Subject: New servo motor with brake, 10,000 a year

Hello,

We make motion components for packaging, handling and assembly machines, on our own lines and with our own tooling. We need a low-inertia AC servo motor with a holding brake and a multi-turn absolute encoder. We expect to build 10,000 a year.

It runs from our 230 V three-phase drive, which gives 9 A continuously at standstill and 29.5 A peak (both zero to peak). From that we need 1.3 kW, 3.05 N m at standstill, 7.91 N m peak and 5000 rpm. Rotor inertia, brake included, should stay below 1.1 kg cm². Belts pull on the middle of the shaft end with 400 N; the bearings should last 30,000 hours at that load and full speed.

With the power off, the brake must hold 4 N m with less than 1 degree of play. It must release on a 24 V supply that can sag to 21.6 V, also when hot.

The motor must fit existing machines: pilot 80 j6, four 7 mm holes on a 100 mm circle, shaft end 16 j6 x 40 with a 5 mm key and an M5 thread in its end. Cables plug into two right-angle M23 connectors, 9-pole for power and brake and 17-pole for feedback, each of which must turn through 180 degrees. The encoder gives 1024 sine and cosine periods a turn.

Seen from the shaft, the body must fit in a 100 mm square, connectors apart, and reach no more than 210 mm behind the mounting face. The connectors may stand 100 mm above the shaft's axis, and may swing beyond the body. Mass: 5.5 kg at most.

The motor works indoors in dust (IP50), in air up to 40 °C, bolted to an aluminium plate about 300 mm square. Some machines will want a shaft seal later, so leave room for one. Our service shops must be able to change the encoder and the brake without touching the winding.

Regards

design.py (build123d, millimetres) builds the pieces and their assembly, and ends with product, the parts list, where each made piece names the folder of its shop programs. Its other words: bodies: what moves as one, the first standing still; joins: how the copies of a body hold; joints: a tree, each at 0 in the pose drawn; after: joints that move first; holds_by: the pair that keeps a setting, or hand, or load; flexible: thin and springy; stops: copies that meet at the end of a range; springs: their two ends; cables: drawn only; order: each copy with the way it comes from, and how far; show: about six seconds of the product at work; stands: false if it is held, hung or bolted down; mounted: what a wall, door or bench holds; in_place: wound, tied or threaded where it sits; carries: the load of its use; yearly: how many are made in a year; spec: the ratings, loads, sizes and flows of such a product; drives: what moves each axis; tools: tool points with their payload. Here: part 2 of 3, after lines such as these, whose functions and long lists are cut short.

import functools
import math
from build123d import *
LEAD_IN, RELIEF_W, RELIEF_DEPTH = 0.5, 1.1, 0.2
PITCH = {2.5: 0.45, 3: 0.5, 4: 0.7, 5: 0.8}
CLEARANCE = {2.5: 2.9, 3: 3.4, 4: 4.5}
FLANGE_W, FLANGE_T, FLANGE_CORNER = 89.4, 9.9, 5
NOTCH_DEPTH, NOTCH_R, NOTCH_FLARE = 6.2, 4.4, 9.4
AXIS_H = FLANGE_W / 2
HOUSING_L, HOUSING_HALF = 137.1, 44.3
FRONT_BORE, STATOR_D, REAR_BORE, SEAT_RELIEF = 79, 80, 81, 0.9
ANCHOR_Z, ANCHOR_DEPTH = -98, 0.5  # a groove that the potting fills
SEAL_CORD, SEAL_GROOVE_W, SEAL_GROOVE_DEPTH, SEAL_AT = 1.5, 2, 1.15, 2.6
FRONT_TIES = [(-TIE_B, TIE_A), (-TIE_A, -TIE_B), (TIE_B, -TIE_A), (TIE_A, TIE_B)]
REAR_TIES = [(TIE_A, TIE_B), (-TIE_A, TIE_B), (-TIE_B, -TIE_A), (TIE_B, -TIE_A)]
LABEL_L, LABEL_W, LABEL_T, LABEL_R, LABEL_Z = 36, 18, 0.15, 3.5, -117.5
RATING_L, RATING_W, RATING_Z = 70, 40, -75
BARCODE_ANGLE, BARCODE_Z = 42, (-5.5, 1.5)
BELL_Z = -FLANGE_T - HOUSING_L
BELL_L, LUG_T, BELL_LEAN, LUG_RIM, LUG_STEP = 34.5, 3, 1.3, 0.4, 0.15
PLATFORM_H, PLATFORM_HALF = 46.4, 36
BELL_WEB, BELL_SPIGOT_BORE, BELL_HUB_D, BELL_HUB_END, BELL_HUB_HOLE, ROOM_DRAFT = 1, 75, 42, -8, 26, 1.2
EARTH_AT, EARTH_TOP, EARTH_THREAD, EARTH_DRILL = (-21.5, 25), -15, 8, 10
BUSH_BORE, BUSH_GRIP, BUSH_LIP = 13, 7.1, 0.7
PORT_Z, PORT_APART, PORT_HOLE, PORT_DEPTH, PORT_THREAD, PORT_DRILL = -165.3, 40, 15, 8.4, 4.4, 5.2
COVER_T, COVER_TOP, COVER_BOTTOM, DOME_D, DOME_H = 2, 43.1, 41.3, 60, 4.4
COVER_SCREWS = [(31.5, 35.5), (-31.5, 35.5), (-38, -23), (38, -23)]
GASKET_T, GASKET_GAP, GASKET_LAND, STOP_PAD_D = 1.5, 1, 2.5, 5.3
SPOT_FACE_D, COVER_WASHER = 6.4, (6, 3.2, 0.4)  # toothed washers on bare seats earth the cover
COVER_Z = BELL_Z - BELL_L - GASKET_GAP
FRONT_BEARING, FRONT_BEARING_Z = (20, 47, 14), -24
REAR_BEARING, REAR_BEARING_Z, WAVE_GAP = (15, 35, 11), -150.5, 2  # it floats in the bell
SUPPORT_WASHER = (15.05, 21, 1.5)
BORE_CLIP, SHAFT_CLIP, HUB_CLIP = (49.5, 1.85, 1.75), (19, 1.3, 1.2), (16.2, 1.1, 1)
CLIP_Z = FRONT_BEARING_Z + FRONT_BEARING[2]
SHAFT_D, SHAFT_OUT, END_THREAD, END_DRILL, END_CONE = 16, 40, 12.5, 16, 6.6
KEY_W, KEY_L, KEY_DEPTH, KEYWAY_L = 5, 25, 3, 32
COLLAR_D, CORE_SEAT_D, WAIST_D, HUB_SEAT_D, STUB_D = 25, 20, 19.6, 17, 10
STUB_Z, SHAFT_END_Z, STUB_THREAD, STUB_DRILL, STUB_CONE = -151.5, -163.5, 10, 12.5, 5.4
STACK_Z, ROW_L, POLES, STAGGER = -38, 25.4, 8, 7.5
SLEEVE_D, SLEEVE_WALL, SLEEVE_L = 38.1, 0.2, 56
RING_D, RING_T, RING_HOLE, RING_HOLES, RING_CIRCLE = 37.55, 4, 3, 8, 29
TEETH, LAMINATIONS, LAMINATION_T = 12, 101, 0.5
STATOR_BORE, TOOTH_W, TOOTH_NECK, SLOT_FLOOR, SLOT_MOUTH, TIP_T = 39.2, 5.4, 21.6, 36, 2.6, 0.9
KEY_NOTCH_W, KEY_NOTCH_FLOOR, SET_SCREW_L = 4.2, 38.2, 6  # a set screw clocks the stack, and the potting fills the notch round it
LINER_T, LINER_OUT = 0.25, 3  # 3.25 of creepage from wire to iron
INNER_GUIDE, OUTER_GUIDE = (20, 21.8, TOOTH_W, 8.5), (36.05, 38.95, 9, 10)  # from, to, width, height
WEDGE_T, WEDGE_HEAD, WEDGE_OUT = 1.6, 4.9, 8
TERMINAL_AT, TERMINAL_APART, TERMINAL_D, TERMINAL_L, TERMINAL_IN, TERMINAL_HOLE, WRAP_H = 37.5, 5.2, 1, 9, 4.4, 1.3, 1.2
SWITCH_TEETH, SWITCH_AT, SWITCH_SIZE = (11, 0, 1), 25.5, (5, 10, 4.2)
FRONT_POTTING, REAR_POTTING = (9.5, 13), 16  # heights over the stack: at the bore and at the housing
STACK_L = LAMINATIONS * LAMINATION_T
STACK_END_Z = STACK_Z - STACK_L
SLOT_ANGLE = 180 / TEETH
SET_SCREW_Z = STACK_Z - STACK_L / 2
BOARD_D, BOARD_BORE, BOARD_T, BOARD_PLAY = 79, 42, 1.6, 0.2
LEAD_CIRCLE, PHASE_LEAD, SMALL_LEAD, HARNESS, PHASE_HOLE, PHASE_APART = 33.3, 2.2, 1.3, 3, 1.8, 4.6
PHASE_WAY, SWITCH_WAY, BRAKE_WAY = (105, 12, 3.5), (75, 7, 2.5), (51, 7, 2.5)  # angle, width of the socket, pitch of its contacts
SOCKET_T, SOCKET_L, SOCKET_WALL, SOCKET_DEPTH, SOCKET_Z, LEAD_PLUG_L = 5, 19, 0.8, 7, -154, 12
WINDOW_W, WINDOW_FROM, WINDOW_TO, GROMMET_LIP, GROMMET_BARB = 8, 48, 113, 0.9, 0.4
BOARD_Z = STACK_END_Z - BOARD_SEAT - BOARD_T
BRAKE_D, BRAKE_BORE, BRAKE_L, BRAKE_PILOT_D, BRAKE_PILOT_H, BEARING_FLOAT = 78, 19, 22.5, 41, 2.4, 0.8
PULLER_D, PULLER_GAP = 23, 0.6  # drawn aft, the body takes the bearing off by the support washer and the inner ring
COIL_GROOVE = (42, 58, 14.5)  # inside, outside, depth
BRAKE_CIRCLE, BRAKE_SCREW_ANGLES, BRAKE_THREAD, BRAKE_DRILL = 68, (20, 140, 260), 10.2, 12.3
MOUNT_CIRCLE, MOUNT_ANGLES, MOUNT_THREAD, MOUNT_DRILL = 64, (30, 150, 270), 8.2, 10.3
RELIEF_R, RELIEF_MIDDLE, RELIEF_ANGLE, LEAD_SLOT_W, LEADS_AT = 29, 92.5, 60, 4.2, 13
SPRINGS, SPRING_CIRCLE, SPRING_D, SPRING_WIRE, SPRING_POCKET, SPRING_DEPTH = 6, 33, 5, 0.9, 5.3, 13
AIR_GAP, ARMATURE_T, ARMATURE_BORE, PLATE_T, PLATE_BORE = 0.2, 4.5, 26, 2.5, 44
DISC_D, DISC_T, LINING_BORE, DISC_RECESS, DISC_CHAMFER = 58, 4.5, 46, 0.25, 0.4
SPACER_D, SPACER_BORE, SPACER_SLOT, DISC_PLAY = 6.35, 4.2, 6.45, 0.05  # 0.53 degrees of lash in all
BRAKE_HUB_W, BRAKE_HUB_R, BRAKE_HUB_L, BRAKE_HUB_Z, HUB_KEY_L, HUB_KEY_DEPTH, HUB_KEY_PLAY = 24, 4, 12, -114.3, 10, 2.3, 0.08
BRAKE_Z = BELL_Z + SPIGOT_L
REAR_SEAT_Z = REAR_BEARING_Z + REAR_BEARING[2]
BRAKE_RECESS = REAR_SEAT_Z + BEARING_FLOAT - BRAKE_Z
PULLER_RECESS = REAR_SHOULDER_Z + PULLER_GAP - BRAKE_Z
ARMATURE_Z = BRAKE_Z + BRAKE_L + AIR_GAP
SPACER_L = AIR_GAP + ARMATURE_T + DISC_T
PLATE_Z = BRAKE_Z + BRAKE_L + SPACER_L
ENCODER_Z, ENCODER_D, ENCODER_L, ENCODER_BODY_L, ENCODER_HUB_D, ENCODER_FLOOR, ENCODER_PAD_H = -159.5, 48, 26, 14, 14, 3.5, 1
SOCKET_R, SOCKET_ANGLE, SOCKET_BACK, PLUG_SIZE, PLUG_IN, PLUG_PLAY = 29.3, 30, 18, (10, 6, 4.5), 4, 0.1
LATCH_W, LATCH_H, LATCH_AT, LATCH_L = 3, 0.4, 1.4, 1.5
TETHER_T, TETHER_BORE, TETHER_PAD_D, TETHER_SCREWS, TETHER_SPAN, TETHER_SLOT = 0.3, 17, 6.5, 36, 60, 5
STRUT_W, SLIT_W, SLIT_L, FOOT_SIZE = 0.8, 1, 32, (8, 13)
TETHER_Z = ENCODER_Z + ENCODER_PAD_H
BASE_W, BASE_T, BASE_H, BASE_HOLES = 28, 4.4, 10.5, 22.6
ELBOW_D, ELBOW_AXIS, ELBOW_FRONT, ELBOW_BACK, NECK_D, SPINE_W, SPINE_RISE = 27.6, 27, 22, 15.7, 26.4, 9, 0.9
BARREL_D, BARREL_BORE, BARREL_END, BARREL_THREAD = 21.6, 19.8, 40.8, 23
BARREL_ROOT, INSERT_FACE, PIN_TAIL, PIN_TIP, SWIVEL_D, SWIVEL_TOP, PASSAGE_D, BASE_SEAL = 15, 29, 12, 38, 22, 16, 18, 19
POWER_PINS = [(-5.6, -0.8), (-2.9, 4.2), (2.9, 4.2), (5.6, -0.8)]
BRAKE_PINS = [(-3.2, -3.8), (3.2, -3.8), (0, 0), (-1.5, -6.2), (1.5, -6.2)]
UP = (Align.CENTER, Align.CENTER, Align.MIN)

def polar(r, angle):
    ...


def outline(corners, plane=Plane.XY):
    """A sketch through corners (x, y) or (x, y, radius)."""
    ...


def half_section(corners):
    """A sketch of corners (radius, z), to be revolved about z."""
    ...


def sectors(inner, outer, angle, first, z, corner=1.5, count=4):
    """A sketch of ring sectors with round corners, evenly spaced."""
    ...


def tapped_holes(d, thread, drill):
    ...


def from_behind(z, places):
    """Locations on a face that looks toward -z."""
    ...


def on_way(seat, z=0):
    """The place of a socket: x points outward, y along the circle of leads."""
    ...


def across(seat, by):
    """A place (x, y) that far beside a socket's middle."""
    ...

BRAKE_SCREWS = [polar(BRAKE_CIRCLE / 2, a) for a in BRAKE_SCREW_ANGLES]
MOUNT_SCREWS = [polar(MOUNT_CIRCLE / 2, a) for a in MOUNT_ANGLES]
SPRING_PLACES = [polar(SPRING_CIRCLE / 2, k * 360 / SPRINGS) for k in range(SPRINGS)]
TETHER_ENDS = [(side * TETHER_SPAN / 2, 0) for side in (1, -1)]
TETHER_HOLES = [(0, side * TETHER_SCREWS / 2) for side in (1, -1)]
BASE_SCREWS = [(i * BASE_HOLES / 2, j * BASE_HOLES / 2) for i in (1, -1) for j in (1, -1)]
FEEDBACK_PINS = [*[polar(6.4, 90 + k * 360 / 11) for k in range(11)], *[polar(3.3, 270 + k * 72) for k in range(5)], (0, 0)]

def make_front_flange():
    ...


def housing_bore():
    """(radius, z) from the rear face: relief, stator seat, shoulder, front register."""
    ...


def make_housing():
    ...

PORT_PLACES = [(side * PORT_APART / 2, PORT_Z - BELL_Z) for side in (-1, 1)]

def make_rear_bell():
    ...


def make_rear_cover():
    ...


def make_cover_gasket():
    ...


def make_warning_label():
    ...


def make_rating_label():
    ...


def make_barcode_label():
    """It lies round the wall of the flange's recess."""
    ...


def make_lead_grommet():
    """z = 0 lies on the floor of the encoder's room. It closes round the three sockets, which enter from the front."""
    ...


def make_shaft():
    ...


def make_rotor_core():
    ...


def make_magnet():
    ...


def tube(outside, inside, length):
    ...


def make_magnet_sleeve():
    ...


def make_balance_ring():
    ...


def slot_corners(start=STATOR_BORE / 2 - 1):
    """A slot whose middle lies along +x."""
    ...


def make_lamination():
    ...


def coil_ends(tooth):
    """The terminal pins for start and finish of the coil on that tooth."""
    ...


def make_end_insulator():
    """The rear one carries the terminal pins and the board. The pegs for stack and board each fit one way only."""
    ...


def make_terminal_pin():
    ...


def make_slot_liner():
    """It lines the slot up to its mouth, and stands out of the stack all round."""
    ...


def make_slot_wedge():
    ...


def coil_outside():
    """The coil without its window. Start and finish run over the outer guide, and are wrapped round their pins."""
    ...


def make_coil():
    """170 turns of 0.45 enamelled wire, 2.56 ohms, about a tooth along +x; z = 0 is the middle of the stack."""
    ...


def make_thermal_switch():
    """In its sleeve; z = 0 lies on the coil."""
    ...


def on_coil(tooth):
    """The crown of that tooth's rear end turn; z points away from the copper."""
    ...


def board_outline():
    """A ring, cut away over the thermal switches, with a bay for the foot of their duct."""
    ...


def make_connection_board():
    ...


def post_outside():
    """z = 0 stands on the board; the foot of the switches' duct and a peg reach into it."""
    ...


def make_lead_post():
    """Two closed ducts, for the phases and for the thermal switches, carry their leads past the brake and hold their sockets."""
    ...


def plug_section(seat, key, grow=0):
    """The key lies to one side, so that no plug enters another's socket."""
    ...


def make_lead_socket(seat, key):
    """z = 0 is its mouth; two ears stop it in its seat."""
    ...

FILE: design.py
def make_lead_plug(seat, key):
    """z = 0 is the socket's mouth; the plug goes in along +z."""
    side = SOCKET_T / 2 - SOCKET_WALL - PLUG_PLAY / 2
    with BuildPart() as plug:
        extrude(Pos(0, 0, SOCKET_DEPTH) * plug_section(seat, key), amount=-LEAD_PLUG_L)
        extrude(half_section([(side, LATCH_AT), (side + LATCH_H, LATCH_AT + 0.2), (side, LATCH_AT + LATCH_L)]), amount=LATCH_W / 2, both=True)
    return plug.part


def potted(corners, *more):
    """A ring of resin round the end turns, less what is cast into it. The resin in the slots and the notch isn't drawn"""
    with BuildPart() as slot:
        extrude(outline(slot_corners(), Plane.XY.offset(-LINER_OUT)), amount=STACK_L + 2 * LINER_OUT)
        with Locations((0, 0, -WEDGE_OUT)):
            add(make_slot_wedge())
    with BuildPart() as resin:
        revolve(half_section(corners), Axis.Z)
        with Locations((0, 0, STACK_END_Z)), PolarLocations(0, TEETH, SLOT_ANGLE):
            add(slot.part, mode=Mode.SUBTRACT)
        with Locations((0, 0, SET_SCREW_Z)), PolarLocations(0, TEETH):
            add(coil_outside(), mode=Mode.SUBTRACT)
        for inlay in more:
            add(inlay, mode=Mode.SUBTRACT)
    return resin.part.solids().sort_by(SortBy.VOLUME)[-1]


def make_front_potting():
    bore, wall = STATOR_BORE / 2, FRONT_BORE / 2
    return potted([(bore, STACK_Z), (wall, STACK_Z), (wall, STACK_Z + FRONT_POTTING[1]), (bore, STACK_Z + FRONT_POTTING[0])], Pos(0, 0, STACK_Z) * make_end_insulator())


TERMINAL_PLACES = [Pos(x, y, STACK_END_Z - OUTER_GUIDE[3] + TERMINAL_IN - TERMINAL_L) for k in range(TEETH) for x, y in coil_ends(k)]


def make_rear_potting():
    """It covers pins, board, switches and the post's foot, and keys into the housing's groove."""
    bore, wall, face = STATOR_BORE / 2, REAR_BORE / 2, STACK_END_Z - REAR_POTTING
    groove = [(wall, ANCHOR_Z), (wall + ANCHOR_DEPTH, ANCHOR_Z), (wall + ANCHOR_DEPTH, ANCHOR_Z + SEAT_RELIEF), (wall, ANCHOR_Z + SEAT_RELIEF)]
    corners = [(bore, face), (wall, face), *groove, *[(r, z + BELL_Z) for r, z in housing_bore()[2:4]], (STATOR_D / 2, STACK_END_Z), (bore, STACK_END_Z)]
    pin, switch = make_terminal_pin(), make_thermal_switch()
    return potted(corners, Location((0, 0, STACK_END_Z), (0, 180, 0)) * make_end_insulator(), extrude(Pos(0, 0, BOARD_Z) * board_outline(), BOARD_T),
                  [place * pin for place in TERMINAL_PLACES], [on_coil(k) * switch for k in SWITCH_TEETH], Pos(0, 0, BOARD_Z) * post_outside())


# ---------------------------------------------------------------- Brake

def brake_disc(slots=False):
    """A sketch of the plates' outside, with the relief through which the lead post runs."""
    with BuildSketch() as sketch:
        Circle(BRAKE_D / 2)
        add(sectors(RELIEF_R, BRAKE_D, RELIEF_ANGLE, RELIEF_MIDDLE, 0, 2.5, 1), mode=Mode.SUBTRACT)
        if slots:
            with PolarLocations(BRAKE_CIRCLE / 2 + 4, 3, BRAKE_SCREW_ANGLES[0]):
                SlotCenterToCenter(10, SPACER_SLOT, mode=Mode.SUBTRACT)
        fillet([v for v in sketch.vertices() if math.hypot(v.X, v.Y) > BRAKE_D / 2 - 0.01 and abs(v.Y) > 1], 1.4)
    return sketch.sketch


def brake_body_section():
    """The relief, and the socket's seat with the slot for the coil's leads; both are open to the coil's groove from the pole face down."""
    floor = RELIEF_R - 1
    with BuildSketch() as sketch:
        Circle(BRAKE_D / 2)
        add(sectors(floor, BRAKE_D, RELIEF_ANGLE, RELIEF_MIDDLE, 0, 0.8, 1), mode=Mode.SUBTRACT)
        for start, width in ((floor, LEAD_SLOT_W), (LEAD_CIRCLE - SOCKET_T / 2 - 0.05, BRAKE_WAY[1] + 0.1)):
            with PolarLocations(start, 1, BRAKE_WAY[0]):
                RectangleRounded(BRAKE_D, width, 0.5, align=(Align.MIN, Align.CENTER), mode=Mode.SUBTRACT)
        fillet([v for v in sketch.vertices() if math.hypot(v.X, v.Y) > BRAKE_D / 2 - 0.01 and abs(v.Y) > 1], 1)
    return sketch.sketch


def brake_recess_corners():
    """(radius, z): the seat for the bell's pilot, and the step that clears the support washer."""
    pilot, step = BRAKE_PILOT_D / 2, PULLER_D / 2
    return [(pilot + LEAD_IN, 0), (pilot, LEAD_IN), (pilot, BRAKE_RECESS), (step, BRAKE_RECESS), (step, PULLER_RECESS)]


def make_brake_body():
    inside, outside, depth = COIL_GROOVE
    with BuildPart() as body:
        extrude(brake_body_section(), amount=BRAKE_L)
        revolve(half_section([(0, 0), *brake_recess_corners(), (0, PULLER_RECESS)]), Axis.Z, mode=Mode.SUBTRACT)
        Hole(BRAKE_BORE / 2)
        with Locations((0, 0, BRAKE_L - depth)):
            add(tube(outside, inside, depth), mode=Mode.SUBTRACT)
        with Locations(*[(x, y, BRAKE_L) for x, y in BRAKE_SCREWS]):
            tapped_holes(4, BRAKE_THREAD, BRAKE_DRILL)
        with from_behind(0, MOUNT_SCREWS):
            tapped_holes(4, MOUNT_THREAD, MOUNT_DRILL)
        with Locations(*[(x, y, BRAKE_L) for x, y in SPRING_PLACES]):
            Hole(SPRING_POCKET / 2, SPRING_DEPTH)
    return body.part


def make_brake_coil():
    inside, outside, depth = COIL_GROOVE
    return tube(outside - 0.2, inside + 0.2, depth - 0.8)


def make_armature():
    with BuildPart() as armature:
        extrude(brake_disc(slots=True), amount=ARMATURE_T)
        Hole(ARMATURE_BORE / 2)
    return armature.part


def make_counterplate():
    with BuildPart() as plate:
        extrude(brake_disc(), amount=PLATE_T)
        Hole(PLATE_BORE / 2)
        with Locations(*BRAKE_SCREWS):
            Hole(CLEARANCE[4] / 2)
    return plate.part


def make_spacer():
    return tube(SPACER_D, SPACER_BORE, SPACER_L)


def make_brake_spring():
    """The envelope of its coils, as fitted."""
    return tube(SPRING_D, SPRING_D - 2 * SPRING_WIRE, SPRING_DEPTH + AIR_GAP)


def make_friction_disc():
    lining, rim = LINING_BORE / 2, DISC_D / 2
    with BuildPart() as disc:
        revolve(half_section([(0, DISC_RECESS), (lining - 1, DISC_RECESS), (lining, 0), (rim - 0.1, 0), (rim, DISC_T / 2), (rim - 0.1, DISC_T),
                              (lining, DISC_T), (lining - 1, DISC_T - DISC_RECESS), (0, DISC_T - DISC_RECESS)]), Axis.Z)
        with BuildSketch():
            RectangleRounded(BRAKE_HUB_W + DISC_PLAY, BRAKE_HUB_W + DISC_PLAY, BRAKE_HUB_R - 0.5)
        extrude(amount=DISC_T, mode=Mode.SUBTRACT)
        chamfer([e for e in disc.edges() if e.bounding_box().size.Z < 0.01 and e.position_at(0).length < lining - 2], DISC_CHAMFER)
    return disc.part


def brake_hub_sections(bore_d=HUB_SEAT_D):
    """Sketches of the outside, and of the bore with its DIN 6885 keyway."""
    with BuildSketch() as outside:
        RectangleRounded(BRAKE_HUB_W, BRAKE_HUB_W, BRAKE_HUB_R, rotation=45)
    with BuildSketch() as bore:
        Circle(bore_d / 2)
        RectangleRounded(KEY_W + HUB_KEY_PLAY, HUB_SEAT_D / 2 + HUB_KEY_DEPTH, 0.2, align=(Align.CENTER, Align.MIN))
    return outside.sketch, bore.sketch


def make_brake_hub():
    outside, bore = brake_hub_sections()
    with BuildPart() as hub:
        extrude(Pos(0, 0, LEAD_IN) * outside, amount=BRAKE_HUB_L - LEAD_IN)
        with BuildSketch(Plane.XY.offset(LEAD_IN)):  # lead-in, with a land for the punch, which the disc's chamfer bridges
            RectangleRounded(BRAKE_HUB_W - 0.4, BRAKE_HUB_W - 0.4, BRAKE_HUB_R - 0.2, rotation=45)
        extrude(amount=-LEAD_IN, taper=45)
        extrude(bore, amount=BRAKE_HUB_L, mode=Mode.SUBTRACT)
    return hub.part


# ---------------------------------------------------------------- Encoder

def tether_outline():
    """A stiff plate on eight slim struts: four lead to the encoder's pads, and four, square to them, to the feet.
    It takes run-out with 48 N/mm and the shaft's growth with 2 N/mm, and holds against turning with 880 N m a radian."""
    reach, pad = TETHER_SCREWS / 2, TETHER_PAD_D / 2
    with BuildSketch() as slit:
        with Locations((reach, 0)):
            Circle(pad + SLIT_W)
        Rectangle(TETHER_SCREWS - STRUT_W, TETHER_SCREWS, mode=Mode.INTERSECT)
        with Locations((reach - (STRUT_W + SLIT_W) / 2, 0)):
            SlotOverall(SLIT_L, SLIT_W, rotation=90)
        with Locations((reach, 0)):
            Circle(pad, mode=Mode.SUBTRACT)
        fillet([v for v in slit.vertices() if 1 < abs(v.Y) < pad + SLIT_W and abs(abs(v.Y) - pad - SLIT_W) > 0.1], 0.4)
    with BuildSketch() as sketch:
        RectangleRounded(TETHER_SCREWS + STRUT_W, TETHER_SCREWS + STRUT_W, 1.5)
        Rectangle(TETHER_SPAN, TETHER_PAD_D)
        with Locations(*TETHER_HOLES):
            Circle(pad)
        with Locations(*TETHER_ENDS):
            RectangleRounded(*FOOT_SIZE, 1.5)
        fillet([v for v in sketch.vertices() if 1 < min(abs(v.X), abs(v.Y)) < pad + 0.01], 0.6)
        Circle(TETHER_BORE / 2, mode=Mode.SUBTRACT)
        with PolarLocations(0, 4):
            add(slit.sketch, mode=Mode.SUBTRACT)
    return sketch.sketch


def make_tether():
    with BuildPart() as tether:
        extrude(tether_outline(), amount=TETHER_T)
        with Locations(*TETHER_HOLES):
            Hole(CLEARANCE[2.5] / 2)
        with BuildSketch():  # slots for setting the commutation angle
            with Locations(*TETHER_ENDS):
                SlotCenterToCenter(TETHER_SLOT, CLEARANCE[3], rotation=90)
        extrude(amount=TETHER_T, mode=Mode.SUBTRACT)
    return tether.part


def make_encoder_body():
    """z = 0 is its front face; two pads hold the tether clear of it."""
    r, bore = ENCODER_D / 2, ENCODER_HUB_D / 2 + 0.05
    with BuildPart() as body:
        revolve(half_section([(bore, 0), (bore, -7), (r - 2, -7), (r - 2, -ENCODER_BODY_L), (r, -ENCODER_BODY_L), (r, -LEAD_IN), (r - LEAD_IN, 0)]), Axis.Z)
        with Locations(*TETHER_HOLES):
            Cylinder(TETHER_PAD_D / 2 - 0.5, ENCODER_PAD_H, align=UP)
            Hole(2.5 / 2, 5.5)
        with Locations((0, 16.5, -9)):  # light source
            Box(6, 4, 2, align=UP)
    return body.part


def make_encoder_board():
    with BuildPart() as board:
        add(tube(ENCODER_D - 2.4, ENCODER_HUB_D + 3, 1.6))
        with Locations((0, 16.5, 1.6)):
            Box(7, 5, 1.5, align=UP)
        with PolarLocations(15, 3, 170, 240):  # gears of the turn counter
            Cylinder(4.5, 3, align=(Align.CENTER, Align.CENTER, Align.MAX))
    return board.part


SOCKET = Plane((*polar(SOCKET_R, SOCKET_ANGLE), -SOCKET_BACK), x_dir=(*polar(1, SOCKET_ANGLE), 0), z_dir=(*polar(1, SOCKET_ANGLE - 90), 0)).location


def make_encoder_cap():
    r = ENCODER_D / 2
    with BuildPart() as cap:
        revolve(half_section([(r, -ENCODER_BODY_L), (r - 1.2, -ENCODER_BODY_L), (r - 1.2, 1.2 - ENCODER_L), (4.5, 1.2 - ENCODER_L), (4.5, -ENCODER_L), (r, -ENCODER_L, 1.2)]), Axis.Z)
        with Locations(SOCKET):
            Box(PLUG_SIZE[0] + 2, PLUG_SIZE[2] + 2, PLUG_IN + 2, align=UP)
            Box(PLUG_SIZE[0] + PLUG_PLAY, PLUG_SIZE[2] + PLUG_PLAY, PLUG_IN, align=UP, mode=Mode.SUBTRACT)
            with Locations((2, PLUG_SIZE[2] / 2)):  # key slot
                Box(1.6, 1, PLUG_IN, align=UP, mode=Mode.SUBTRACT)
            with Locations((0, -PLUG_SIZE[2] / 2, LATCH_AT - PLUG_PLAY)):  # window for the latch
                Box(LATCH_W + 0.4, 3, LATCH_L + 2 * PLUG_PLAY, align=UP, mode=Mode.SUBTRACT)
    return cap.part


def make_encoder_plug():
    """z = 0 is the socket's mouth; the plug goes in along +z."""
    with BuildPart() as plug:
        with Locations((0, 0, PLUG_IN - PLUG_SIZE[1])):
            Box(PLUG_SIZE[0], PLUG_SIZE[2], PLUG_SIZE[1], align=UP)
            with Locations((2, PLUG_SIZE[2] / 2)):
                Box(1.5, 0.9, PLUG_SIZE[1], align=UP)
        side = -PLUG_SIZE[2] / 2
        extrude(outline([(side, LATCH_AT), (side, LATCH_AT + LATCH_L), (side - LATCH_H, LATCH_AT + 0.2)], Plane.YZ), amount=LATCH_W / 2, both=True)
    return plug.part


def make_encoder_shaft():
    r, mouth, floor = ENCODER_HUB_D / 2, STUB_Z - 0.5 - ENCODER_Z, SHAFT_END_Z - ENCODER_Z
    with BuildPart() as shaft:
        revolve(half_section([(STUB_D / 2 + 0.3, mouth), (STUB_D / 2, mouth - 0.3), (STUB_D / 2, floor), (CLEARANCE[4] / 2, floor), (CLEARANCE[4] / 2, floor - ENCODER_FLOOR),
                              (4.2, floor - ENCODER_FLOOR), (4.2, -20), (r, -20), (r, -10), (r + 4, -10), (r + 4, -7.1), (r, -7.1), (r, mouth)]), Axis.Z)
    return shaft.part


def make_encoder_disc():
    return tube(ENCODER_D - 9, ENCODER_HUB_D, 1)


# ---------------------------------------------------------------- Connectors

def make_connector_base():
    half = BASE_W / 2
    with BuildPart() as base:
        with BuildSketch():
            RectangleRounded(BASE_W, BASE_W, 2.7)
        extrude(amount=BASE_H)
        revolve(half_section([(half - 0.4, BASE_H), (half + 6, BASE_T - 2), (half + 6, BASE_H)]), Axis.Z, mode=Mode.SUBTRACT)
        with BuildSketch(Plane.XY.offset(BASE_T)):
            with GridLocations(BASE_HOLES + 4, BASE_HOLES + 4, 2, 2):
                RectangleRounded(10, 10, 3)
        extrude(amount=BASE_H, mode=Mode.SUBTRACT)
        Cylinder(SWIVEL_D / 2, SWIVEL_TOP, align=UP)
        Hole(PASSAGE_D / 2 - 0.5)
        add(tube(BASE_SEAL + 2 * SEAL_GROOVE_W - 0.4, BASE_SEAL - 0.4, SEAL_GROOVE_DEPTH), mode=Mode.SUBTRACT)
        with Locations(*BASE_SCREWS):
            Hole(CLEARANCE[3] / 2)
    return base.part


ON_ELBOW_AXIS = Plane((0, 0, ELBOW_AXIS), x_dir=(0, 1, 0), z_dir=(1, 0, 0))


def elbow_bend(d, foot):
    """A tube of that diameter that comes up from foot and turns toward the mouth."""
    with BuildPart() as bend:
        with BuildSketch(Plane.XY.offset(foot)):
            Circle(d / 2 - 0.2)
        extrude(amount=ELBOW_AXIS - foot)
        with BuildSketch(ON_ELBOW_AXIS):
            Circle(d / 2 - 0.1)
        extrude(amount=ELBOW_FRONT)
        with Locations((0, 0, ELBOW_AXIS)):
            Sphere(d / 2)
    return bend.part


@functools.cache
def elbow_shell():
    r, top, rib = ELBOW_D / 2, ELBOW_AXIS + ELBOW_D / 2, SPINE_W / 2 - ELBOW_BACK
    with BuildPart() as shell:
        for x, width, corner in ((-2, ELBOW_D - 0.2, r - 0.3), (-7, 23, 10.8), (rib - 1, SPINE_W + 3, 5)):
            with BuildSketch(ON_ELBOW_AXIS.offset(x)):
                RectangleRounded(width, ELBOW_D - 0.3, corner)
        loft()
        with BuildSketch(ON_ELBOW_AXIS.offset(-2)):
            Circle(r)
        extrude(amount=ELBOW_FRONT + 2)
        # Flat spine, and the rib behind that takes the cap's screw
        with BuildSketch(Plane.XY.offset(ELBOW_AXIS - r + 0.6)):
            with Locations((rib, 0)):
                Circle(SPINE_W / 2 + 0.1)
        extrude(amount=ELBOW_D - 0.6 + SPINE_RISE)
        for x, rise in ((rib, SPINE_RISE), (ELBOW_FRONT, 0.1)):
            with BuildSketch(Plane.YZ.offset(x)):
                with Locations((0, top - 3 + rise)):
                    RectangleRounded(SPINE_W, 6, 1)
        loft()
        # Neck with its ring line, and the two spanner flats
        revolve(half_section([(0, BASE_H), (NECK_D / 2, BASE_H), (NECK_D / 2, BASE_H + 2.4), (NECK_D / 2 - 0.4, BASE_H + 2.7), (NECK_D / 2, BASE_H + 3),
                              (NECK_D / 2, ELBOW_AXIS - 3), (NECK_D / 2 - 4, ELBOW_AXIS + 5), (0, ELBOW_AXIS + 5)]), Axis.Z)
        with BuildSketch(Plane.XZ):
            with Locations((11, ELBOW_AXIS - 1)):
                RectangleRounded(6.4, 10, 1.2)
        extrude(amount=r + 0.2, both=True)
        # Grip lines
        with BuildSketch(ON_ELBOW_AXIS.offset(-1)):
            with Locations(*[polar(r, 90 + side * a) for side in (1, -1) for a in (32, 44, 56, 72)]):
                Circle(0.3)
        extrude(amount=ELBOW_FRONT - 2, mode=Mode.SUBTRACT)
        # Inside
        add(elbow_bend(PASSAGE_D, BASE_H), mode=Mode.SUBTRACT)
        with Locations((0, 0, BASE_H)):
            Cylinder(SWIVEL_D / 2, SWIVEL_TOP - BASE_H, align=UP, mode=Mode.SUBTRACT)
        with BuildSketch(ON_ELBOW_AXIS.offset(BARREL_ROOT)):
            Circle(BARREL_D / 2)
        extrude(amount=ELBOW_FRONT, mode=Mode.SUBTRACT)
    return shell.part


def above_seam(gap=0):
    """A sketch, seen from the side, of what belongs to the elbow's cap."""
    seam = [(-17, 42.5), (-12.5, 35), (-8.6, 31.6), (-5.5, 32.6), (11.8, 17), (13.9, 16.4), (13.9, 9)]
    return outline([*[(x - gap, z - gap) for x, z in seam], (30, 9), (30, 45), (-17, 45)], Plane.XZ)


def make_elbow():
    with BuildPart() as seam:
        extrude(above_seam(0.3), amount=ELBOW_D, both=True)
        add(elbow_bend(SWIVEL_D + 1, BASE_H), mode=Mode.SUBTRACT)
    with BuildPart() as elbow:
        add(elbow_shell())
        extrude(above_seam(), amount=ELBOW_D, both=True, mode=Mode.SUBTRACT)
        add(seam.part, mode=Mode.SUBTRACT)
    return elbow.part


def make_elbow_cap():
    top = ELBOW_AXIS + ELBOW_D / 2 + SPINE_RISE
    with BuildPart() as cap:
        add(elbow_shell())
        extrude(above_seam(), amount=ELBOW_D, both=True, mode=Mode.INTERSECT)
        with BuildSketch(Plane.XY.offset(top)):  # head of its countersunk screw
            with Locations((SPINE_W / 2 - ELBOW_BACK, 0)):
                Circle(2.9)
                Circle(2.5, mode=Mode.SUBTRACT)
                Rectangle(2.6, 0.6)
                Rectangle(0.6, 2.6)
        extrude(amount=-0.8, mode=Mode.SUBTRACT)
        with Locations((0, 0, top)):  # round recess in the spine
            Hole(2.2, 0.5)
    return cap.part


def barrel(threads):
    """Along z from the swivel's axis. The M23 x 1 thread is broken by six flats for the quick-lock nut."""
    root, crest, first = BARREL_D / 2, BARREL_THREAD / 2, ELBOW_FRONT + 4.3
    ridges = [p for k in range(threads) for p in ((root + 0.1, first + k), (crest, first + k + 0.4), (crest, first + k + 0.6))]
    with BuildPart() as part:
        revolve(half_section([(root - 0.3, first), *ridges, (root + 0.1, first + threads), (root - 0.3, first + threads)]), Axis.Z)
        with PolarLocations(crest, 6, 0):
            Box(3, 3.6, BARREL_END, align=UP, mode=Mode.SUBTRACT)
        revolve(half_section([
            (BARREL_BORE / 2, BARREL_ROOT), (root, BARREL_ROOT), (root, ELBOW_FRONT), (crest - 0.2, ELBOW_FRONT), (crest - 0.2, ELBOW_FRONT + 1.4), (root, ELBOW_FRONT + 1.4),
            (root, ELBOW_FRONT + 2.2), (crest + 0.1, ELBOW_FRONT + 2.2), (crest + 0.1, ELBOW_FRONT + 3), (root, ELBOW_FRONT + 3.3),
            (root, BARREL_END - 0.4), (root - 0.4, BARREL_END), (BARREL_BORE / 2, BARREL_END)]), Axis.Z)
    return part.part


def make_power_barrel():
    return barrel(8)


def make_feedback_barrel():
    return barrel(13)


def contact_insert(pins):
    with BuildPart() as insert:
        with Locations((0, 0, BARREL_END - 0.3)):
            Cylinder(BARREL_BORE / 2, BARREL_END - 0.3 - BARREL_ROOT, align=(Align.CENTER, Align.CENTER, Align.MAX))
            Hole(BARREL_BORE / 2 - 0.9, BARREL_END - 0.3 - INSERT_FACE)
        with Locations((0, BARREL_BORE / 2 - 1.1, INSERT_FACE)):  # key for the plug
            Box(1.8, 1.4, 9, align=UP)
        for d, places in pins:
            with Locations(*places):
                Hole(d / 2)
    return insert.part


def make_power_insert():
    return contact_insert([(2, POWER_PINS), (1, BRAKE_PINS)])


def make_feedback_insert():
    return contact_insert([(1, FEEDBACK_PINS)])


def make_pin(d):
    with BuildPart() as pin:
        revolve(half_section([(0, PIN_TAIL), (d / 2 + 0.4, PIN_TAIL), (d / 2 + 0.4, BARREL_ROOT), (d / 2, BARREL_ROOT), (d / 2, PIN_TIP, 0.4 * d), (0, PIN_TIP)]), Axis.Z)
    return pin.part


# ---------------------------------------------------------------- Standard parts

def make_socket_screw(d, length):
    """ISO 4762"""
    head, key = {4: (7, 3)}[d]
    with BuildPart() as screw:
        revolve(half_section([(0, -length), (0.39 * d, -length), (d / 2, 0.12 * d - length), (d / 2, 0), (head / 2, 0), (head / 2, 0.9 * d), (0.45 * head, d), (0, d)]), Axis.Z)
        with BuildSketch(Plane.XY.offset(d)):
            RegularPolygon(key / 2, 6, major_radius=False)
        extrude(amount=-0.55 * d, mode=Mode.SUBTRACT)
    return screw.part


def make_pan_screw(d, length):
    """ISO 7045"""
    head, high = {2.5: (5, 2.1), 3: (5.6, 2.4), 4: (8, 3.1)}[d]
    with BuildPart() as screw:
        revolve(half_section([(0, -length), (0.39 * d, -length), (d / 2, 0.12 * d - length), (d / 2, 0), (head / 2, 0), (head / 2, high, 0.55 * high), (0, high)]), Axis.Z)
        with BuildSketch(Plane.XY.offset(high)):
            Rectangle(d, 0.22 * d)
            Rectangle(0.22 * d, d)
        extrude(amount=-0.6 * high, mode=Mode.SUBTRACT)
    return screw.part


def make_button_screw(d, length):
    """ISO 7380"""
    head, high, key = {4: (7.6, 2.2, 2.5)}[d]
    with BuildPart() as screw:
        revolve(half_section([(0, -length), (0.39 * d, -length), (d / 2, 0.12 * d - length), (d / 2, 0), (head / 2, 0), (head / 2, 0.15 * high),
                              (0.45 * head, 0.4 * high), (0.21 * head, high), (0, high)]), Axis.Z)
        with BuildSketch(Plane.XY.offset(high)):
            RegularPolygon(key / 2, 6, major_radius=False)
        extrude(amount=-0.6 * high, mode=Mode.SUBTRACT)
    return screw.part


def make_set_screw(d, length):
    """ISO 4026"""
    with BuildPart() as screw:
        revolve(half_section([(0, -length), (0.39 * d, -length), (d / 2, 0.12 * d - length), (d / 2, 0), (0, 0)]), Axis.Z)
        with BuildSketch():
            RegularPolygon(d / 4, 6, major_radius=False)
        extrude(amount=-2.5, mode=Mode.SUBTRACT)
    return screw.part


def bearing_land(size):
    return round(size[0] + 0.32 * (size[1] - size[0]), 1)


def make_inner_ring(size):
    return tube(bearing_land(size), size[0], size[2])


def make_outer_ring(size):
    """With its balls and both seals."""
    seal, r, width = bearing_land(size) / 2 + 0.3, size[1] / 2, size[2]
    lip = 0.86 * r
    with BuildPart() as ring:
        revolve(half_section([(seal, 0.3), (lip, 0.3), (lip, 0), (r - 0.3, 0), (r, 0.3), (r, width - 0.3), (r - 0.3, width), (lip, width), (lip, width - 0.3), (seal, width - 0.3)]), Axis.Z)
    return ring.part


def make_shaft_circlip(size, depth, lug):
    """DIN 471, open toward +y."""
    r = size[0] / 2
    with BuildPart() as clip:
        with BuildSketch():
            with Locations((0, -0.2 * depth)):
                Circle(r + 0.8 * depth)
            with Locations(*[polar(r + lug / 2 - 0.1, 90 + side * 15) for side in (1, -1)]):
                Circle(lug / 2)
                Circle(lug / 4.5, mode=Mode.SUBTRACT)
            Circle(r, mode=Mode.SUBTRACT)
            Rectangle(1.8, 2 * r, align=(Align.CENTER, Align.MIN), mode=Mode.SUBTRACT)
        extrude(amount=size[2])
    return clip.part


def make_bore_circlip(size, depth, lug):
    """DIN 472, open toward -y."""
    r = size[0] / 2
    with BuildPart() as clip:
        with BuildSketch():
            Circle(r)
            with Locations((0, -0.2 * depth)):
                Circle(r - 0.8 * depth, mode=Mode.SUBTRACT)
            Polygon((0, 0), polar(2 * r, 250), polar(2 * r, 290), align=None, mode=Mode.SUBTRACT)
            with Locations(*[polar(r - lug / 2 - 0.6, 270 + side * 23) for side in (1, -1)]):
                Circle(lug / 2)
                Circle(lug / 4.8, mode=Mode.SUBTRACT)
        extrude(amount=size[2])
    return clip.part


def make_wave_spring(outside=34.6, inside=27.8, wire=0.46, waves=4, preload=0.2):
    """Gap type, 89 N at its working height; it is drawn a little into what it presses."""
    with BuildPart() as spring:
        for angle in range(5, 360, 10):
            wave = min(1, max(-1, 1.2 * math.sin(math.radians(waves * angle))))
            middle = WAVE_GAP / 2 + wave * (WAVE_GAP + preload - wire) / 2
            with BuildSketch(Plane.XZ.rotated((0, 0, angle))):
                with Locations(((outside + inside) / 4, middle)):
                    Rectangle((outside - inside) / 2, wire)
        loft(ruled=True)
    return spring.part


def make_support_washer():
    """DIN 988 S"""
    bore, outside, thickness = SUPPORT_WASHER
    return tube(outside, bore, thickness)


def make_o_ring(bore):
    with BuildPart() as ring:
        Torus((bore + SEAL_CORD) / 2, SEAL_CORD / 2)
    return ring.part

def make_key(length, round_ends):
    """DIN 6885, form A or B; it lies along z, on y = 0."""
    with BuildPart() as key:
        with BuildSketch(Plane((0, 0, 0), x_dir=(0, 0, 1), z_dir=(0, 1, 0))):
            SlotOverall(length, KEY_W) if round_ends else Rectangle(length, KEY_W)
        extrude(amount=KEY_W)
        chamfer(key.edges().group_by(Axis.Y)[-1], 0.3)
    return key.part


LUG_SHEET, LUG_L, EARTH_WASHER = 0.8, 13, (8, 4.3, 0.5)


def make_earth_lug():
    with BuildPart() as lug:
        with BuildSketch():
            Circle(4)
            Rectangle(3.6, LUG_L, align=(Align.CENTER, Align.MIN))
            Circle(4.3 / 2, mode=Mode.SUBTRACT)
        extrude(amount=LUG_SHEET)
        with BuildSketch(Plane.XZ.offset(-LUG_L)):
            with Locations((0, 1.9)):
                Circle(1.7)
        extrude(amount=7)
    return lug.part


def make_port_bush():
    """z = 0 lies on the platform."""
    r, bore = PORT_HOLE / 2, BUSH_BORE / 2
    with BuildPart() as bush:
        revolve(half_section([(bore, 1, 0.4), (r + BUSH_LIP, 1), (r + BUSH_LIP, 0), (r, 0), (r, -BUSH_GRIP), (r + GROMMET_BARB, -BUSH_GRIP),
                              (r - 0.3, -BUSH_GRIP - 1), (bore, -BUSH_GRIP - 1, 0.4)]), Axis.Z)
    return bush.part


def make_toothed_washer(outside, bore, thickness):
    """DIN 6797 A"""
    with BuildPart() as washer:
        add(tube(outside, bore, thickness))
        with PolarLocations(outside / 2, 8):
            Box(0.22 * outside, outside / 8, thickness, align=UP, mode=Mode.SUBTRACT)
    return washer.part


# ---------------------------------------------------------------- Places

MOTOR = Plane(origin=(0, 0, AXIS_H), x_dir=(0, 1, 0), z_dir=(1, 0, 0)).location
BACKWARD = Rot(0, 180, 0)
POWER, FEEDBACK = PORTS = [Location((PORT_Z, x, AXIS_H + PLATFORM_H)) for x, _ in PORT_PLACES]
MOUTH = ON_ELBOW_AXIS.location
EARTH_Z = BELL_Z + EARTH_TOP
LUG_Z = EARTH_Z - EARTH_WASHER[2]


def at(z, x=0, y=0, turn=0):
    return MOTOR * Pos(x, y, z) * Rot(0, 0, turn)


if __name__ == "__main__":
    lamination, insulator, liner, coil = make_lamination(), make_end_insulator(), make_slot_liner(), make_coil()
    wedge, terminal, switch = make_slot_wedge(), make_terminal_pin(), make_thermal_switch()
    core, magnet, ring, label = make_rotor_core(), make_magnet(), make_balance_ring(), make_warning_label()
    spring, spacer = make_brake_spring(), make_spacer()
    base, elbow, cap, thick_pin, thin_pin = make_connector_base(), make_elbow(), make_elbow_cap(), make_pin(2), make_pin(1)
    frame_screw, mount_screw, brake_screw, cover_washer = make_socket_screw(4, 12), make_socket_screw(4, 20), make_button_screw(4, 20), make_toothed_washer(*COVER_WASHER)
    cover_screw, tether_screw, encoder_screw = make_pan_screw(3, 8), make_pan_screw(3, 6), make_pan_screw(2.5, 5)
    teeth = [k * 360 / TEETH for k in range(TEETH)]
    rows = [(STACK_Z - ROW_L, 0), (STACK_Z - 2 * ROW_L, STAGGER)]
    assembly = Compound(children=[
        at(BELL_Z) * make_housing(),  # Housing-1
        at(0) * make_front_flange(),  # Front flange-1
        at(BELL_Z) * make_rear_bell(),  # Rear bell-1
        at(COVER_Z) * make_rear_cover(),  # Rear cover-1
        at(COVER_Z - (GASKET_T - GASKET_GAP) / 2) * make_cover_gasket(),  # Cover gasket-1
        *[at(LABEL_Z, side * HOUSING_HALF) * Rot(0, side * 90, 0) * label for side in (-1, 1)],  # Warning label
        at(RATING_Z, 0, -HOUSING_HALF) * Rot(90, 0, 90) * make_rating_label(),  # Rating label-1
        at(0, turn=270 - BARCODE_ANGLE / 2) * make_barcode_label(),  # Barcode label-1
        at(-FLANGE_T - SEAL_AT) * make_o_ring(76),  # Front O-ring-1
        at(BELL_Z + SEAL_AT) * make_o_ring(78),  # Rear O-ring-1
        *[at(-NOTCH_DEPTH, x, y) * frame_screw for x, y in FRONT_TIES],  # Frame screw
        *[at(BELL_Z - LUG_T, x, y) * BACKWARD * frame_screw for x, y in REAR_TIES],  # Frame screw
        *[at(COVER_Z - COVER_T, x, y) * BACKWARD * cover_screw for x, y in COVER_SCREWS],  # Cover screw
        *[at(COVER_Z - COVER_T, x, y) * cover_washer for x, y in COVER_SCREWS],  # Cover washer
        *[at(STACK_Z - (k + 1) * LAMINATION_T) * lamination for k in range(LAMINATIONS)],  # Lamination
        at(SET_SCREW_Z, 0, -KEY_NOTCH_FLOOR - SET_SCREW_L) * Rot(90, 0, 0) * make_set_screw(4, SET_SCREW_L),  # Stator screw-1
        at(STACK_Z) * insulator,  # End insulator-1
        at(STACK_END_Z) * BACKWARD * insulator,  # End insulator-2
        *[MOTOR * place * terminal for place in TERMINAL_PLACES],  # Terminal pin
        *[at(STACK_END_Z, turn=a + SLOT_ANGLE) * liner for a in teeth],  # Slot liner
        *[at(SET_SCREW_Z, turn=a) * coil for a in teeth],  # Coil
        *[at(STACK_END_Z - WEDGE_OUT, turn=a + SLOT_ANGLE) * wedge for a in teeth],  # Slot wedge
        *[MOTOR * on_coil(k) * switch for k in SWITCH_TEETH],  # Thermal switch
        at(BOARD_Z) * make_connection_board(),  # Connection board-1
        at(BOARD_Z) * make_lead_post(),  # Lead post-1
        MOTOR * on_way(PHASE_WAY, SOCKET_Z) * make_lead_socket(PHASE_WAY, 1),  # Phase socket-1
        MOTOR * on_way(PHASE_WAY, SOCKET_Z) * make_lead_plug(PHASE_WAY, 1),  # Phase plug-1
        MOTOR * on_way(SWITCH_WAY, SOCKET_Z) * make_lead_socket(SWITCH_WAY, 1),  # Thermal socket-1
        MOTOR * on_way(SWITCH_WAY, SOCKET_Z) * make_lead_plug(SWITCH_WAY, 1),  # Thermal plug-1
        MOTOR * on_way(BRAKE_WAY, SOCKET_Z) * make_lead_socket(BRAKE_WAY, -1),  # Brake socket-1
        MOTOR * on_way(BRAKE_WAY, SOCKET_Z) * make_lead_plug(BRAKE_WAY, -1),  # Brake plug-1
        at(0) * make_front_potting(),  # Front potting-1
        at(0) * make_rear_potting(),  # Rear potting-1
        at(0) * make_shaft(),  # Shaft-1
        at(SHAFT_OUT - KEY_L / 2, 0, SHAFT_D / 2 - KEY_DEPTH) * make_key(KEY_L, False),  # Shaft key-1
        *[at(z, turn=a) * core for z, a in rows],  # Rotor core
        *[at(z, turn=a + k * 360 / POLES) * magnet for z, a in rows for k in range(POLES)],  # Magnet
        at(STACK_Z - ROW_L - SLEEVE_L / 2) * make_magnet_sleeve(),  # Magnet sleeve-1
        *[at(z) * ring for z in (STACK_Z, STACK_Z - 2 * ROW_L - RING_T)],  # Balance ring
        at(FRONT_BEARING_Z) * make_inner_ring(FRONT_BEARING),  # Front bearing inner-1
        at(FRONT_BEARING_Z) * make_outer_ring(FRONT_BEARING),  # Front bearing outer-1
        at(CLIP_Z) * make_bore_circlip(BORE_CLIP, 4.4, 5.8),  # Bore circlip-1
        at(CLIP_Z) * make_shaft_circlip(SHAFT_CLIP, 2.6, 4),  # Shaft circlip-1
        at(REAR_BEARING_Z) * make_inner_ring(REAR_BEARING),  # Rear bearing inner-1
        at(REAR_BEARING_Z) * make_outer_ring(REAR_BEARING),  # Rear bearing outer-1
        at(REAR_BEARING_Z - WAVE_GAP) * make_wave_spring(),  # Wave spring-1
        at(REAR_SEAT_Z) * make_support_washer(),  # Support washer-1
        at(BRAKE_HUB_Z) * make_brake_hub(),  # Brake hub-1
        at(BRAKE_HUB_Z + BRAKE_HUB_L / 2, 0, HUB_SEAT_D / 2 - KEY_DEPTH) * make_key(HUB_KEY_L, True),  # Hub key-1
        at(BRAKE_HUB_Z - HUB_CLIP[2]) * make_shaft_circlip(HUB_CLIP, 2.3, 3.8),  # Hub circlip-1
        at(BRAKE_Z) * make_brake_body(),  # Brake body-1
        at(BRAKE_Z + BRAKE_L - COIL_GROOVE[2]) * make_brake_coil(),  # Brake coil-1
        *[at(BRAKE_Z + BRAKE_L - SPRING_DEPTH, x, y) * spring for x, y in SPRING_PLACES],  # Brake spring
        *[at(BRAKE_Z + BRAKE_L, x, y) * spacer for x, y in BRAKE_SCREWS],  # Spacer
        at(ARMATURE_Z) * make_armature(),  # Armature-1
        at(ARMATURE_Z + ARMATURE_T, turn=45) * make_friction_disc(),  # Friction disc-1
        at(PLATE_Z) * make_counterplate(),  # Counterplate-1
        *[at(PLATE_Z + PLATE_T, x, y) * brake_screw for x, y in BRAKE_SCREWS],  # Brake screw
        *[at(BELL_Z + BELL_HUB_END, x, y) * BACKWARD * mount_screw for x, y in MOUNT_SCREWS],  # Brake mount screw
        at(BELL_Z - LUG_T) * make_lead_grommet(),  # Lead grommet-1
        at(ENCODER_Z) * make_encoder_body(),  # Encoder body-1
        at(ENCODER_Z) * make_encoder_cap(),  # Encoder cap-1
        at(ENCODER_Z - ENCODER_BODY_L - 1.6) * make_encoder_board(),  # Encoder board-1
        at(ENCODER_Z) * make_encoder_shaft(),  # Encoder shaft-1
        at(ENCODER_Z - 11) * make_encoder_disc(),  # Encoder disc-1
        at(ENCODER_Z) * SOCKET * make_encoder_plug(),  # Encoder plug-1
        at(SHAFT_END_Z - ENCODER_FLOOR) * BACKWARD * frame_screw,  # Centre screw-1
        at(TETHER_Z) * make_tether(),  # Tether-1
        *[at(TETHER_Z + TETHER_T, x, y) * encoder_screw for x, y in TETHER_HOLES],  # Encoder screw
        *[at(TETHER_Z, x, y) * BACKWARD * tether_screw for x, y in TETHER_ENDS],  # Tether screw
        at(EARTH_Z, *EARTH_AT) * BACKWARD * make_toothed_washer(*EARTH_WASHER),  # Toothed washer-1
        at(LUG_Z, *EARTH_AT) * BACKWARD * make_earth_lug(),  # Earth lug-1
        at(LUG_Z - LUG_SHEET, *EARTH_AT) * BACKWARD * make_pan_screw(4, 8),  # Earth screw-1
        *[port * Pos(0, 0, SEAL_GROOVE_DEPTH / 2) * make_o_ring(BASE_SEAL) for port in PORTS],  # Connector O-ring
        *[port * make_port_bush() for port in PORTS],  # Port bush
        *[port * Pos(x, y, BASE_T) * cover_screw for port in PORTS for x, y in BASE_SCREWS],  # Connector screw
        POWER * base,  # Power base-1
        POWER * elbow,  # Power elbow-1
        POWER * cap,  # Power elbow cap-1
        POWER * MOUTH * make_power_barrel(),  # Power barrel-1
        POWER * MOUTH * make_power_insert(),  # Power insert-1
        *[POWER * MOUTH * Pos(x, y) * thick_pin for x, y in POWER_PINS],  # Power pin
        *[POWER * MOUTH * Pos(x, y) * thin_pin for x, y in BRAKE_PINS],  # Brake pin
        FEEDBACK * base,  # Feedback base-1
        FEEDBACK * elbow,  # Feedback elbow-1
        FEEDBACK * cap,  # Feedback elbow cap-1
        FEEDBACK * MOUTH * make_feedback_barrel(),  # Feedback barrel-1
        FEEDBACK * MOUTH * make_feedback_insert(),  # Feedback insert-1
        *[FEEDBACK * MOUTH * Pos(x, y) * thin_pin for x, y in FEEDBACK_PINS],  # Feedback pin
    ])


# ---------------------------------------------------------------- Product

def copies(name, count, first=1):
    return [f"{name}-{k}" for k in range(first, first + count)]


def point(x, y, z):
    """From the motor's axes to the product's."""
    return [z, x, y + AXIS_H]


def way(x, y, z):
    return [z, x, y]


def made(name, material, finish, **more):
    return {name: {"folder": name.lower().replace(" ", "_"), "material": material, "finish": finish, **more}}


def unit(bought, parts):
    return {name: {"bought": bought, "material": material, "finish": finish, "grams": grams} for name, (material, finish, grams) in parts.items()}


def connector(name, bought, colour):
    return unit(bought, {
        f"{name} base": ("zinc", "black paint", 27), f"{name} elbow": ("zinc", "black paint", 30), f"{name} elbow cap": ("zinc", "black paint", 38),
        f"{name} barrel": ("zinc", "zinc steel", 13), f"{name} insert": ("PA6-GF30", colour, 6)})


def put(names, side, travel):
    return {"put": [names] if isinstance(names, str) else names, "from": side, "travel": travel}


def run(x, y, z, heading):
    return ["frame", point(x, y, z), way(*heading)]


AFT, ALOFT = (0, 0, -1), (0, 1, 0)
FRONT, BEHIND, ABOVE = [1, 0, 0], [-1, 0, 0], [0, 0, 1]
PLUG_END_Z, SOCKET_END_Z = SOCKET_Z + SOCKET_DEPTH - LEAD_PLUG_L, SOCKET_Z + SOCKET_L


def to_pin(port, pin, beside, along):
    """Up through the platform, that far from the port's middle, and round the elbow to a pin's tail."""
    x, body = PORT_PLACES[port][0], ("power swivel", "feedback swivel")[port]
    return [run(x + beside, PLATFORM_H, PORT_Z + along, ALOFT), run(x + beside, PLATFORM_H + BASE_H + 2, PORT_Z + along, ALOFT),
            [body, point(x + pin[0], PLATFORM_H + ELBOW_AXIS + pin[1], PORT_Z + PIN_TAIL), FRONT]]


def on_part(place, spot, heading):
    """A point and a heading of a piece that lies at that place in the motor."""
    return run(*(place * Pos(spot)).position, (Rot(*place.orientation) * Pos(heading)).position)


def lead(d, colour, *through):
    return {"d": d, "finish": f"{colour} plastic", "through": list(through)}


def at_socket(seat, contact):
    """contact counts pitches from the socket's middle."""
    return run(*across(seat, contact * seat[2]), SOCKET_END_Z, AFT)


def at_plug(seat, contact):
    return run(*across(seat, contact * seat[2]), PLUG_END_Z, AFT)


def at_switch(tooth, end, core):
    """Both cores run through the sleeves: one through the contacts, the other back from the last switch."""
    return on_part(on_coil(tooth), (core * SWITCH_WAY[2], end * SWITCH_SIZE[1] / 2, SWITCH_SIZE[2] / 2), (0, 1, 0))


def switch_leads(core):
    links = [lead(SMALL_LEAD, "white", at_switch(a, 1, core), at_switch(b, -1, core)) for a, b in zip(SWITCH_TEETH, SWITCH_TEETH[1:])]
    in_duct = run(*across(SWITCH_WAY, core * SWITCH_WAY[2]), BOARD_Z - 2.4, AFT)
    under_post = on_part(on_way(SWITCH_WAY, BOARD_Z), (-3.4, core * SWITCH_WAY[2], 2), (6, 1, -2))
    return [*links, lead(SMALL_LEAD, "white", at_switch(SWITCH_TEETH[-1], 1, core), under_post, in_duct, at_socket(SWITCH_WAY, core))]


def coil_lead(contact, colour):
    start = on_part(on_way(BRAKE_WAY, BRAKE_Z + LEADS_AT), (COIL_GROOVE[1] / 2 - 0.1 - LEAD_CIRCLE, contact * BRAKE_WAY[2], 0), (3, 0, -1))
    return lead(SMALL_LEAD, colour, start, at_socket(BRAKE_WAY, contact))


POWER_NAME = "M23 right-angle swivel receptacle, 9-pole, 630 V 30 A"
FEEDBACK_NAME = "M23 right-angle swivel receptacle, 17-pole, 125 V 7 A"
ENCODER_NAME = "multi-turn absolute encoder, 1024 sin/cos, 5 V 0.1 A"
ENCODER = ["Encoder body-1", "Encoder cap-1", "Encoder board-1", "Encoder shaft-1", "Encoder disc-1"]
POWER_ELBOW = ["Power elbow-1", "Power elbow cap-1", "Power barrel-1", "Power insert-1", *copies("Power pin", 4), *copies("Brake pin", 5)]
FEEDBACK_ELBOW = ["Feedback elbow-1", "Feedback elbow cap-1", "Feedback barrel-1", "Feedback insert-1", *copies("Feedback pin", 17)]
STACK, COILS, LINERS, MAGNETS = copies("Lamination", LAMINATIONS), copies("Coil", TEETH), copies("Slot liner", TEETH), copies("Magnet", 2 * POLES)
WEDGES, PINS, SWITCHES = copies("Slot wedge", TEETH), copies("Terminal pin", 2 * TEETH), copies("Thermal switch", len(SWITCH_TEETH))
POTTING, LEAD_WAYS = ["Front potting-1", "Rear potting-1"], ("Phase", "Thermal", "Brake")
SPRING_FOOT_Z = BRAKE_Z + BRAKE_L - SPRING_DEPTH

product = {
    "name": "AC servo motor, frame 100, 1.3 kW, with brake",
    "yearly": 10000,
    "pieces": {
        **made("Housing", "aluminium 6063-T6", "black paint", inside="aluminium"),
        **made("Front flange", "aluminium A380", "black paint", inside="aluminium"),  # only the rim is painted: face, pilot and recess are masked
        **made("Rear bell", "aluminium A380", "black paint"),
        **made("Rear cover", "aluminium A380", "black paint"),
        **made("Cover gasket", "foam", "black rubber"),  # closed-cell silicone sponge
        **made("Warning label", "PET", "white plastic"),
        **made("Lead grommet", "silicone", "#b5482f rubber"),
        **made("Lamination", "electrical steel M400-50A", "steel"),
        **made("End insulator", "PPS-GF40", "#e6dcc0 plastic"),
        **made("Slot wedge", "PPS-GF40", "#8a6a3a plastic"),
        **made("Lead post", "PPS-GF40", "#e6dcc0 plastic"),
        **made("Connection board", "FR4", "green plastic"),
        **made("Shaft", "steel C45", "steel"),
        **made("Rotor core", "sintered steel", "steel"),  # copper steel FC-0205
        **made("Magnet sleeve", "stainless steel 304", "stainless steel"),
        **made("Balance ring", "aluminium 6061-T6", "aluminium"),
        **made("Brake body", "sintered steel", "blackened steel"),  # pure iron FF-0000, without copper or carbon
        **made("Armature", "mild steel S235", "steel"),
        **made("Counterplate", "mild steel S235", "steel"),
        **made("Spacer", "free-cutting steel 11SMnPb30", "steel"),
        **made("Brake spring", "spring steel", "steel"),
        **made("Friction disc", "bakelite", "#6b4a2b plastic"),  # phenolic brake lining with a static friction of 0.35 at least
        **made("Brake hub", "sintered steel", "steel"),
        **made("Tether", "stainless spring steel 301", "stainless steel"),
        "Rating label": {"bought": "adhesive polyester label 70 x 40", "material": "PET", "finish": "white plastic", "grams": 0.6},
        "Barcode label": {"bought": "adhesive polyester label 26 x 7", "material": "PET", "finish": "white plastic", "grams": 0.04},
        "Coil": {"bought": "enamelled copper wire 0.45, class 200, 170 turns", "material": "copper", "finish": "copper", "grams": 34},
        "Slot liner": {"bought": "aramid slot insulation paper 0.25, class 200, creased", "material": "card", "finish": "#f0ead2 plastic", "grams": 0.5},
        "Brake coil": {"bought": "enamelled copper wire 0.29, 1050 turns, potted, coil 24 V 13 W", "material": "copper", "finish": "copper", "grams": 104},
        "Magnet": {"bought": "NdFeB arc magnet N42SH, 25.4 x 11 x 3.5", "material": "neodymium", "finish": "nickel", "grams": 6.2},
        "Thermal switch": {"bought": "thermal switch 155 C, normally closed, 250 V 2.5 A, with double-insulated sleeve and leads, 4 kV", "material": "PBT-GF30", "finish": "white plastic", "grams": 1},
        "Terminal pin": {"bought": "knurled terminal pin 1 x 9, tinned", "material": "brass C260", "finish": "tin", "grams": 0.06},
        **{f"{end} potting": {"bought": "heat-conducting epoxy potting resin, class 180, poured under vacuum", "material": "resin", "finish": "#30343a plastic", "grams": grams}
           for end, grams in (("Front", 33), ("Rear", 60))},
        **{f"{name} {half}": {"bought": f"keyed crimp {half}, {rating}", "material": "PA6-GF30", "finish": f"{colour} plastic", "grams": 1}
           for name, rating, colour in zip(LEAD_WAYS, ("3-way, 3.5 mm pitch, 600 V 14 A", "2-way, 2.5 mm pitch, key A, 250 V 4 A", "2-way, 2.5 mm pitch, key B, 250 V 4 A"), ("black", "white", "red"))
           for half in ("socket", "plug")},
        "Front bearing inner": {"bought": "BEARING 6204"}, "Front bearing outer": {"bought": "BEARING 6204"},
        "Rear bearing inner": {"bought": "BEARING 6202"}, "Rear bearing outer": {"bought": "BEARING 6202"},
        "Bore circlip": {"bought": "circlip DIN 472 47 x 1.75", "material": "spring steel", "finish": "blackened steel", "grams": 6, "flexible": True},
        "Shaft circlip": {"bought": "circlip DIN 471 20 x 1.2", "material": "spring steel", "finish": "steel", "grams": 1.3, "flexible": True},
        "Hub circlip": {"bought": "circlip DIN 471 17 x 1", "material": "spring steel", "finish": "blackened steel", "grams": 0.8, "flexible": True},
        "Wave spring": {"bought": "wave spring for a 35 mm bearing bore, 89 N at 2 mm, free 4.6 mm", "material": "spring steel", "finish": "steel", "grams": 1.2, "flexible": True},
        "Support washer": {"bought": "support washer DIN 988 S 15 x 21 x 1.5", "material": "spring steel", "finish": "steel", "grams": 2},
        "Shaft key": {"bought": "parallel key DIN 6885 B 5 x 5 x 25", "material": "steel C45", "finish": "steel", "grams": 4.9},
        "Hub key": {"bought": "parallel key DIN 6885 A 5 x 5 x 10", "material": "steel C45", "finish": "steel", "grams": 1.7},
        **{name: {"bought": f"ORING {bore}x{SEAL_CORD}", "material": "rubber FKM"} for name, bore in (("Front O-ring", 76), ("Rear O-ring", 78), ("Connector O-ring", BASE_SEAL))},
        "Port bush": {"bought": "rubber grommet for a 15 hole, bore 13", "material": "silicone", "finish": "black rubber", "grams": 0.5},
        "Frame screw": {"bought": "ISO4762 M4x12", "finish": "blackened steel"},
        "Stator screw": {"bought": "ISO4026 M4x6", "finish": "blackened steel"},
        "Centre screw": {"bought": "ISO4762 M4x12"},
        "Brake screw": {"bought": "ISO7380 M4x20"},
        "Brake mount screw": {"bought": "ISO4762 M4x20"},
        "Cover screw": {"bought": "ISO7045 M3x8", "finish": "blackened steel"},
        "Connector screw": {"bought": "ISO7045 M3x8", "finish": "blackened steel"},
        "Tether screw": {"bought": "ISO7045 M3x6"},
        "Encoder screw": {"bought": "ISO7045 M2.5x5"},
        "Earth screw": {"bought": "ISO7045 M4x8"},
        "Toothed washer": {"bought": "toothed washer DIN 6797 A 4.3", "material": "spring steel", "finish": "zinc steel", "grams": 0.1},
        "Cover washer": {"bought": "toothed washer DIN 6797 A 3.2", "material": "spring steel", "finish": "blackened steel", "grams": 0.05},
        "Earth lug": {"bought": "earth ring terminal DIN 46234 4-1.5", "material": "copper", "finish": "tin", "grams": 0.8},
        **unit(ENCODER_NAME, {
            "Encoder cap": ("PC", "black plastic", 6), "Encoder board": ("FR4", "green plastic", 8),
            "Encoder shaft": ("stainless steel 303", "stainless steel", 22), "Encoder disc": ("glass", "clear", 3)}),
        "Encoder body": {"bought": ENCODER_NAME, "material": "aluminium 6061-T6", "finish": "aluminium", "grams": 55,
                         "threads": [{"male": False, "d": 2.5, "pitch": PITCH[2.5], "from": [x, y, ENCODER_PAD_H], "to": [x, y, -5.5]} for x, y in TETHER_HOLES]},
        "Encoder plug": {"bought": "keyed 8-way crimp plug, 2 mm pitch", "material": "PA6", "finish": "white plastic", "grams": 0.5},
        **connector("Power", POWER_NAME, "#7a2f2f plastic"),
        **connector("Feedback", FEEDBACK_NAME, "#a9c4a0 plastic"),
        **unit(POWER_NAME, {"Power pin": ("brass C360", "gold", 0.8), "Brake pin": ("brass C360", "gold", 0.2)}),
        **unit(FEEDBACK_NAME, {"Feedback pin": ("brass C360", "gold", 0.2)}),
    },
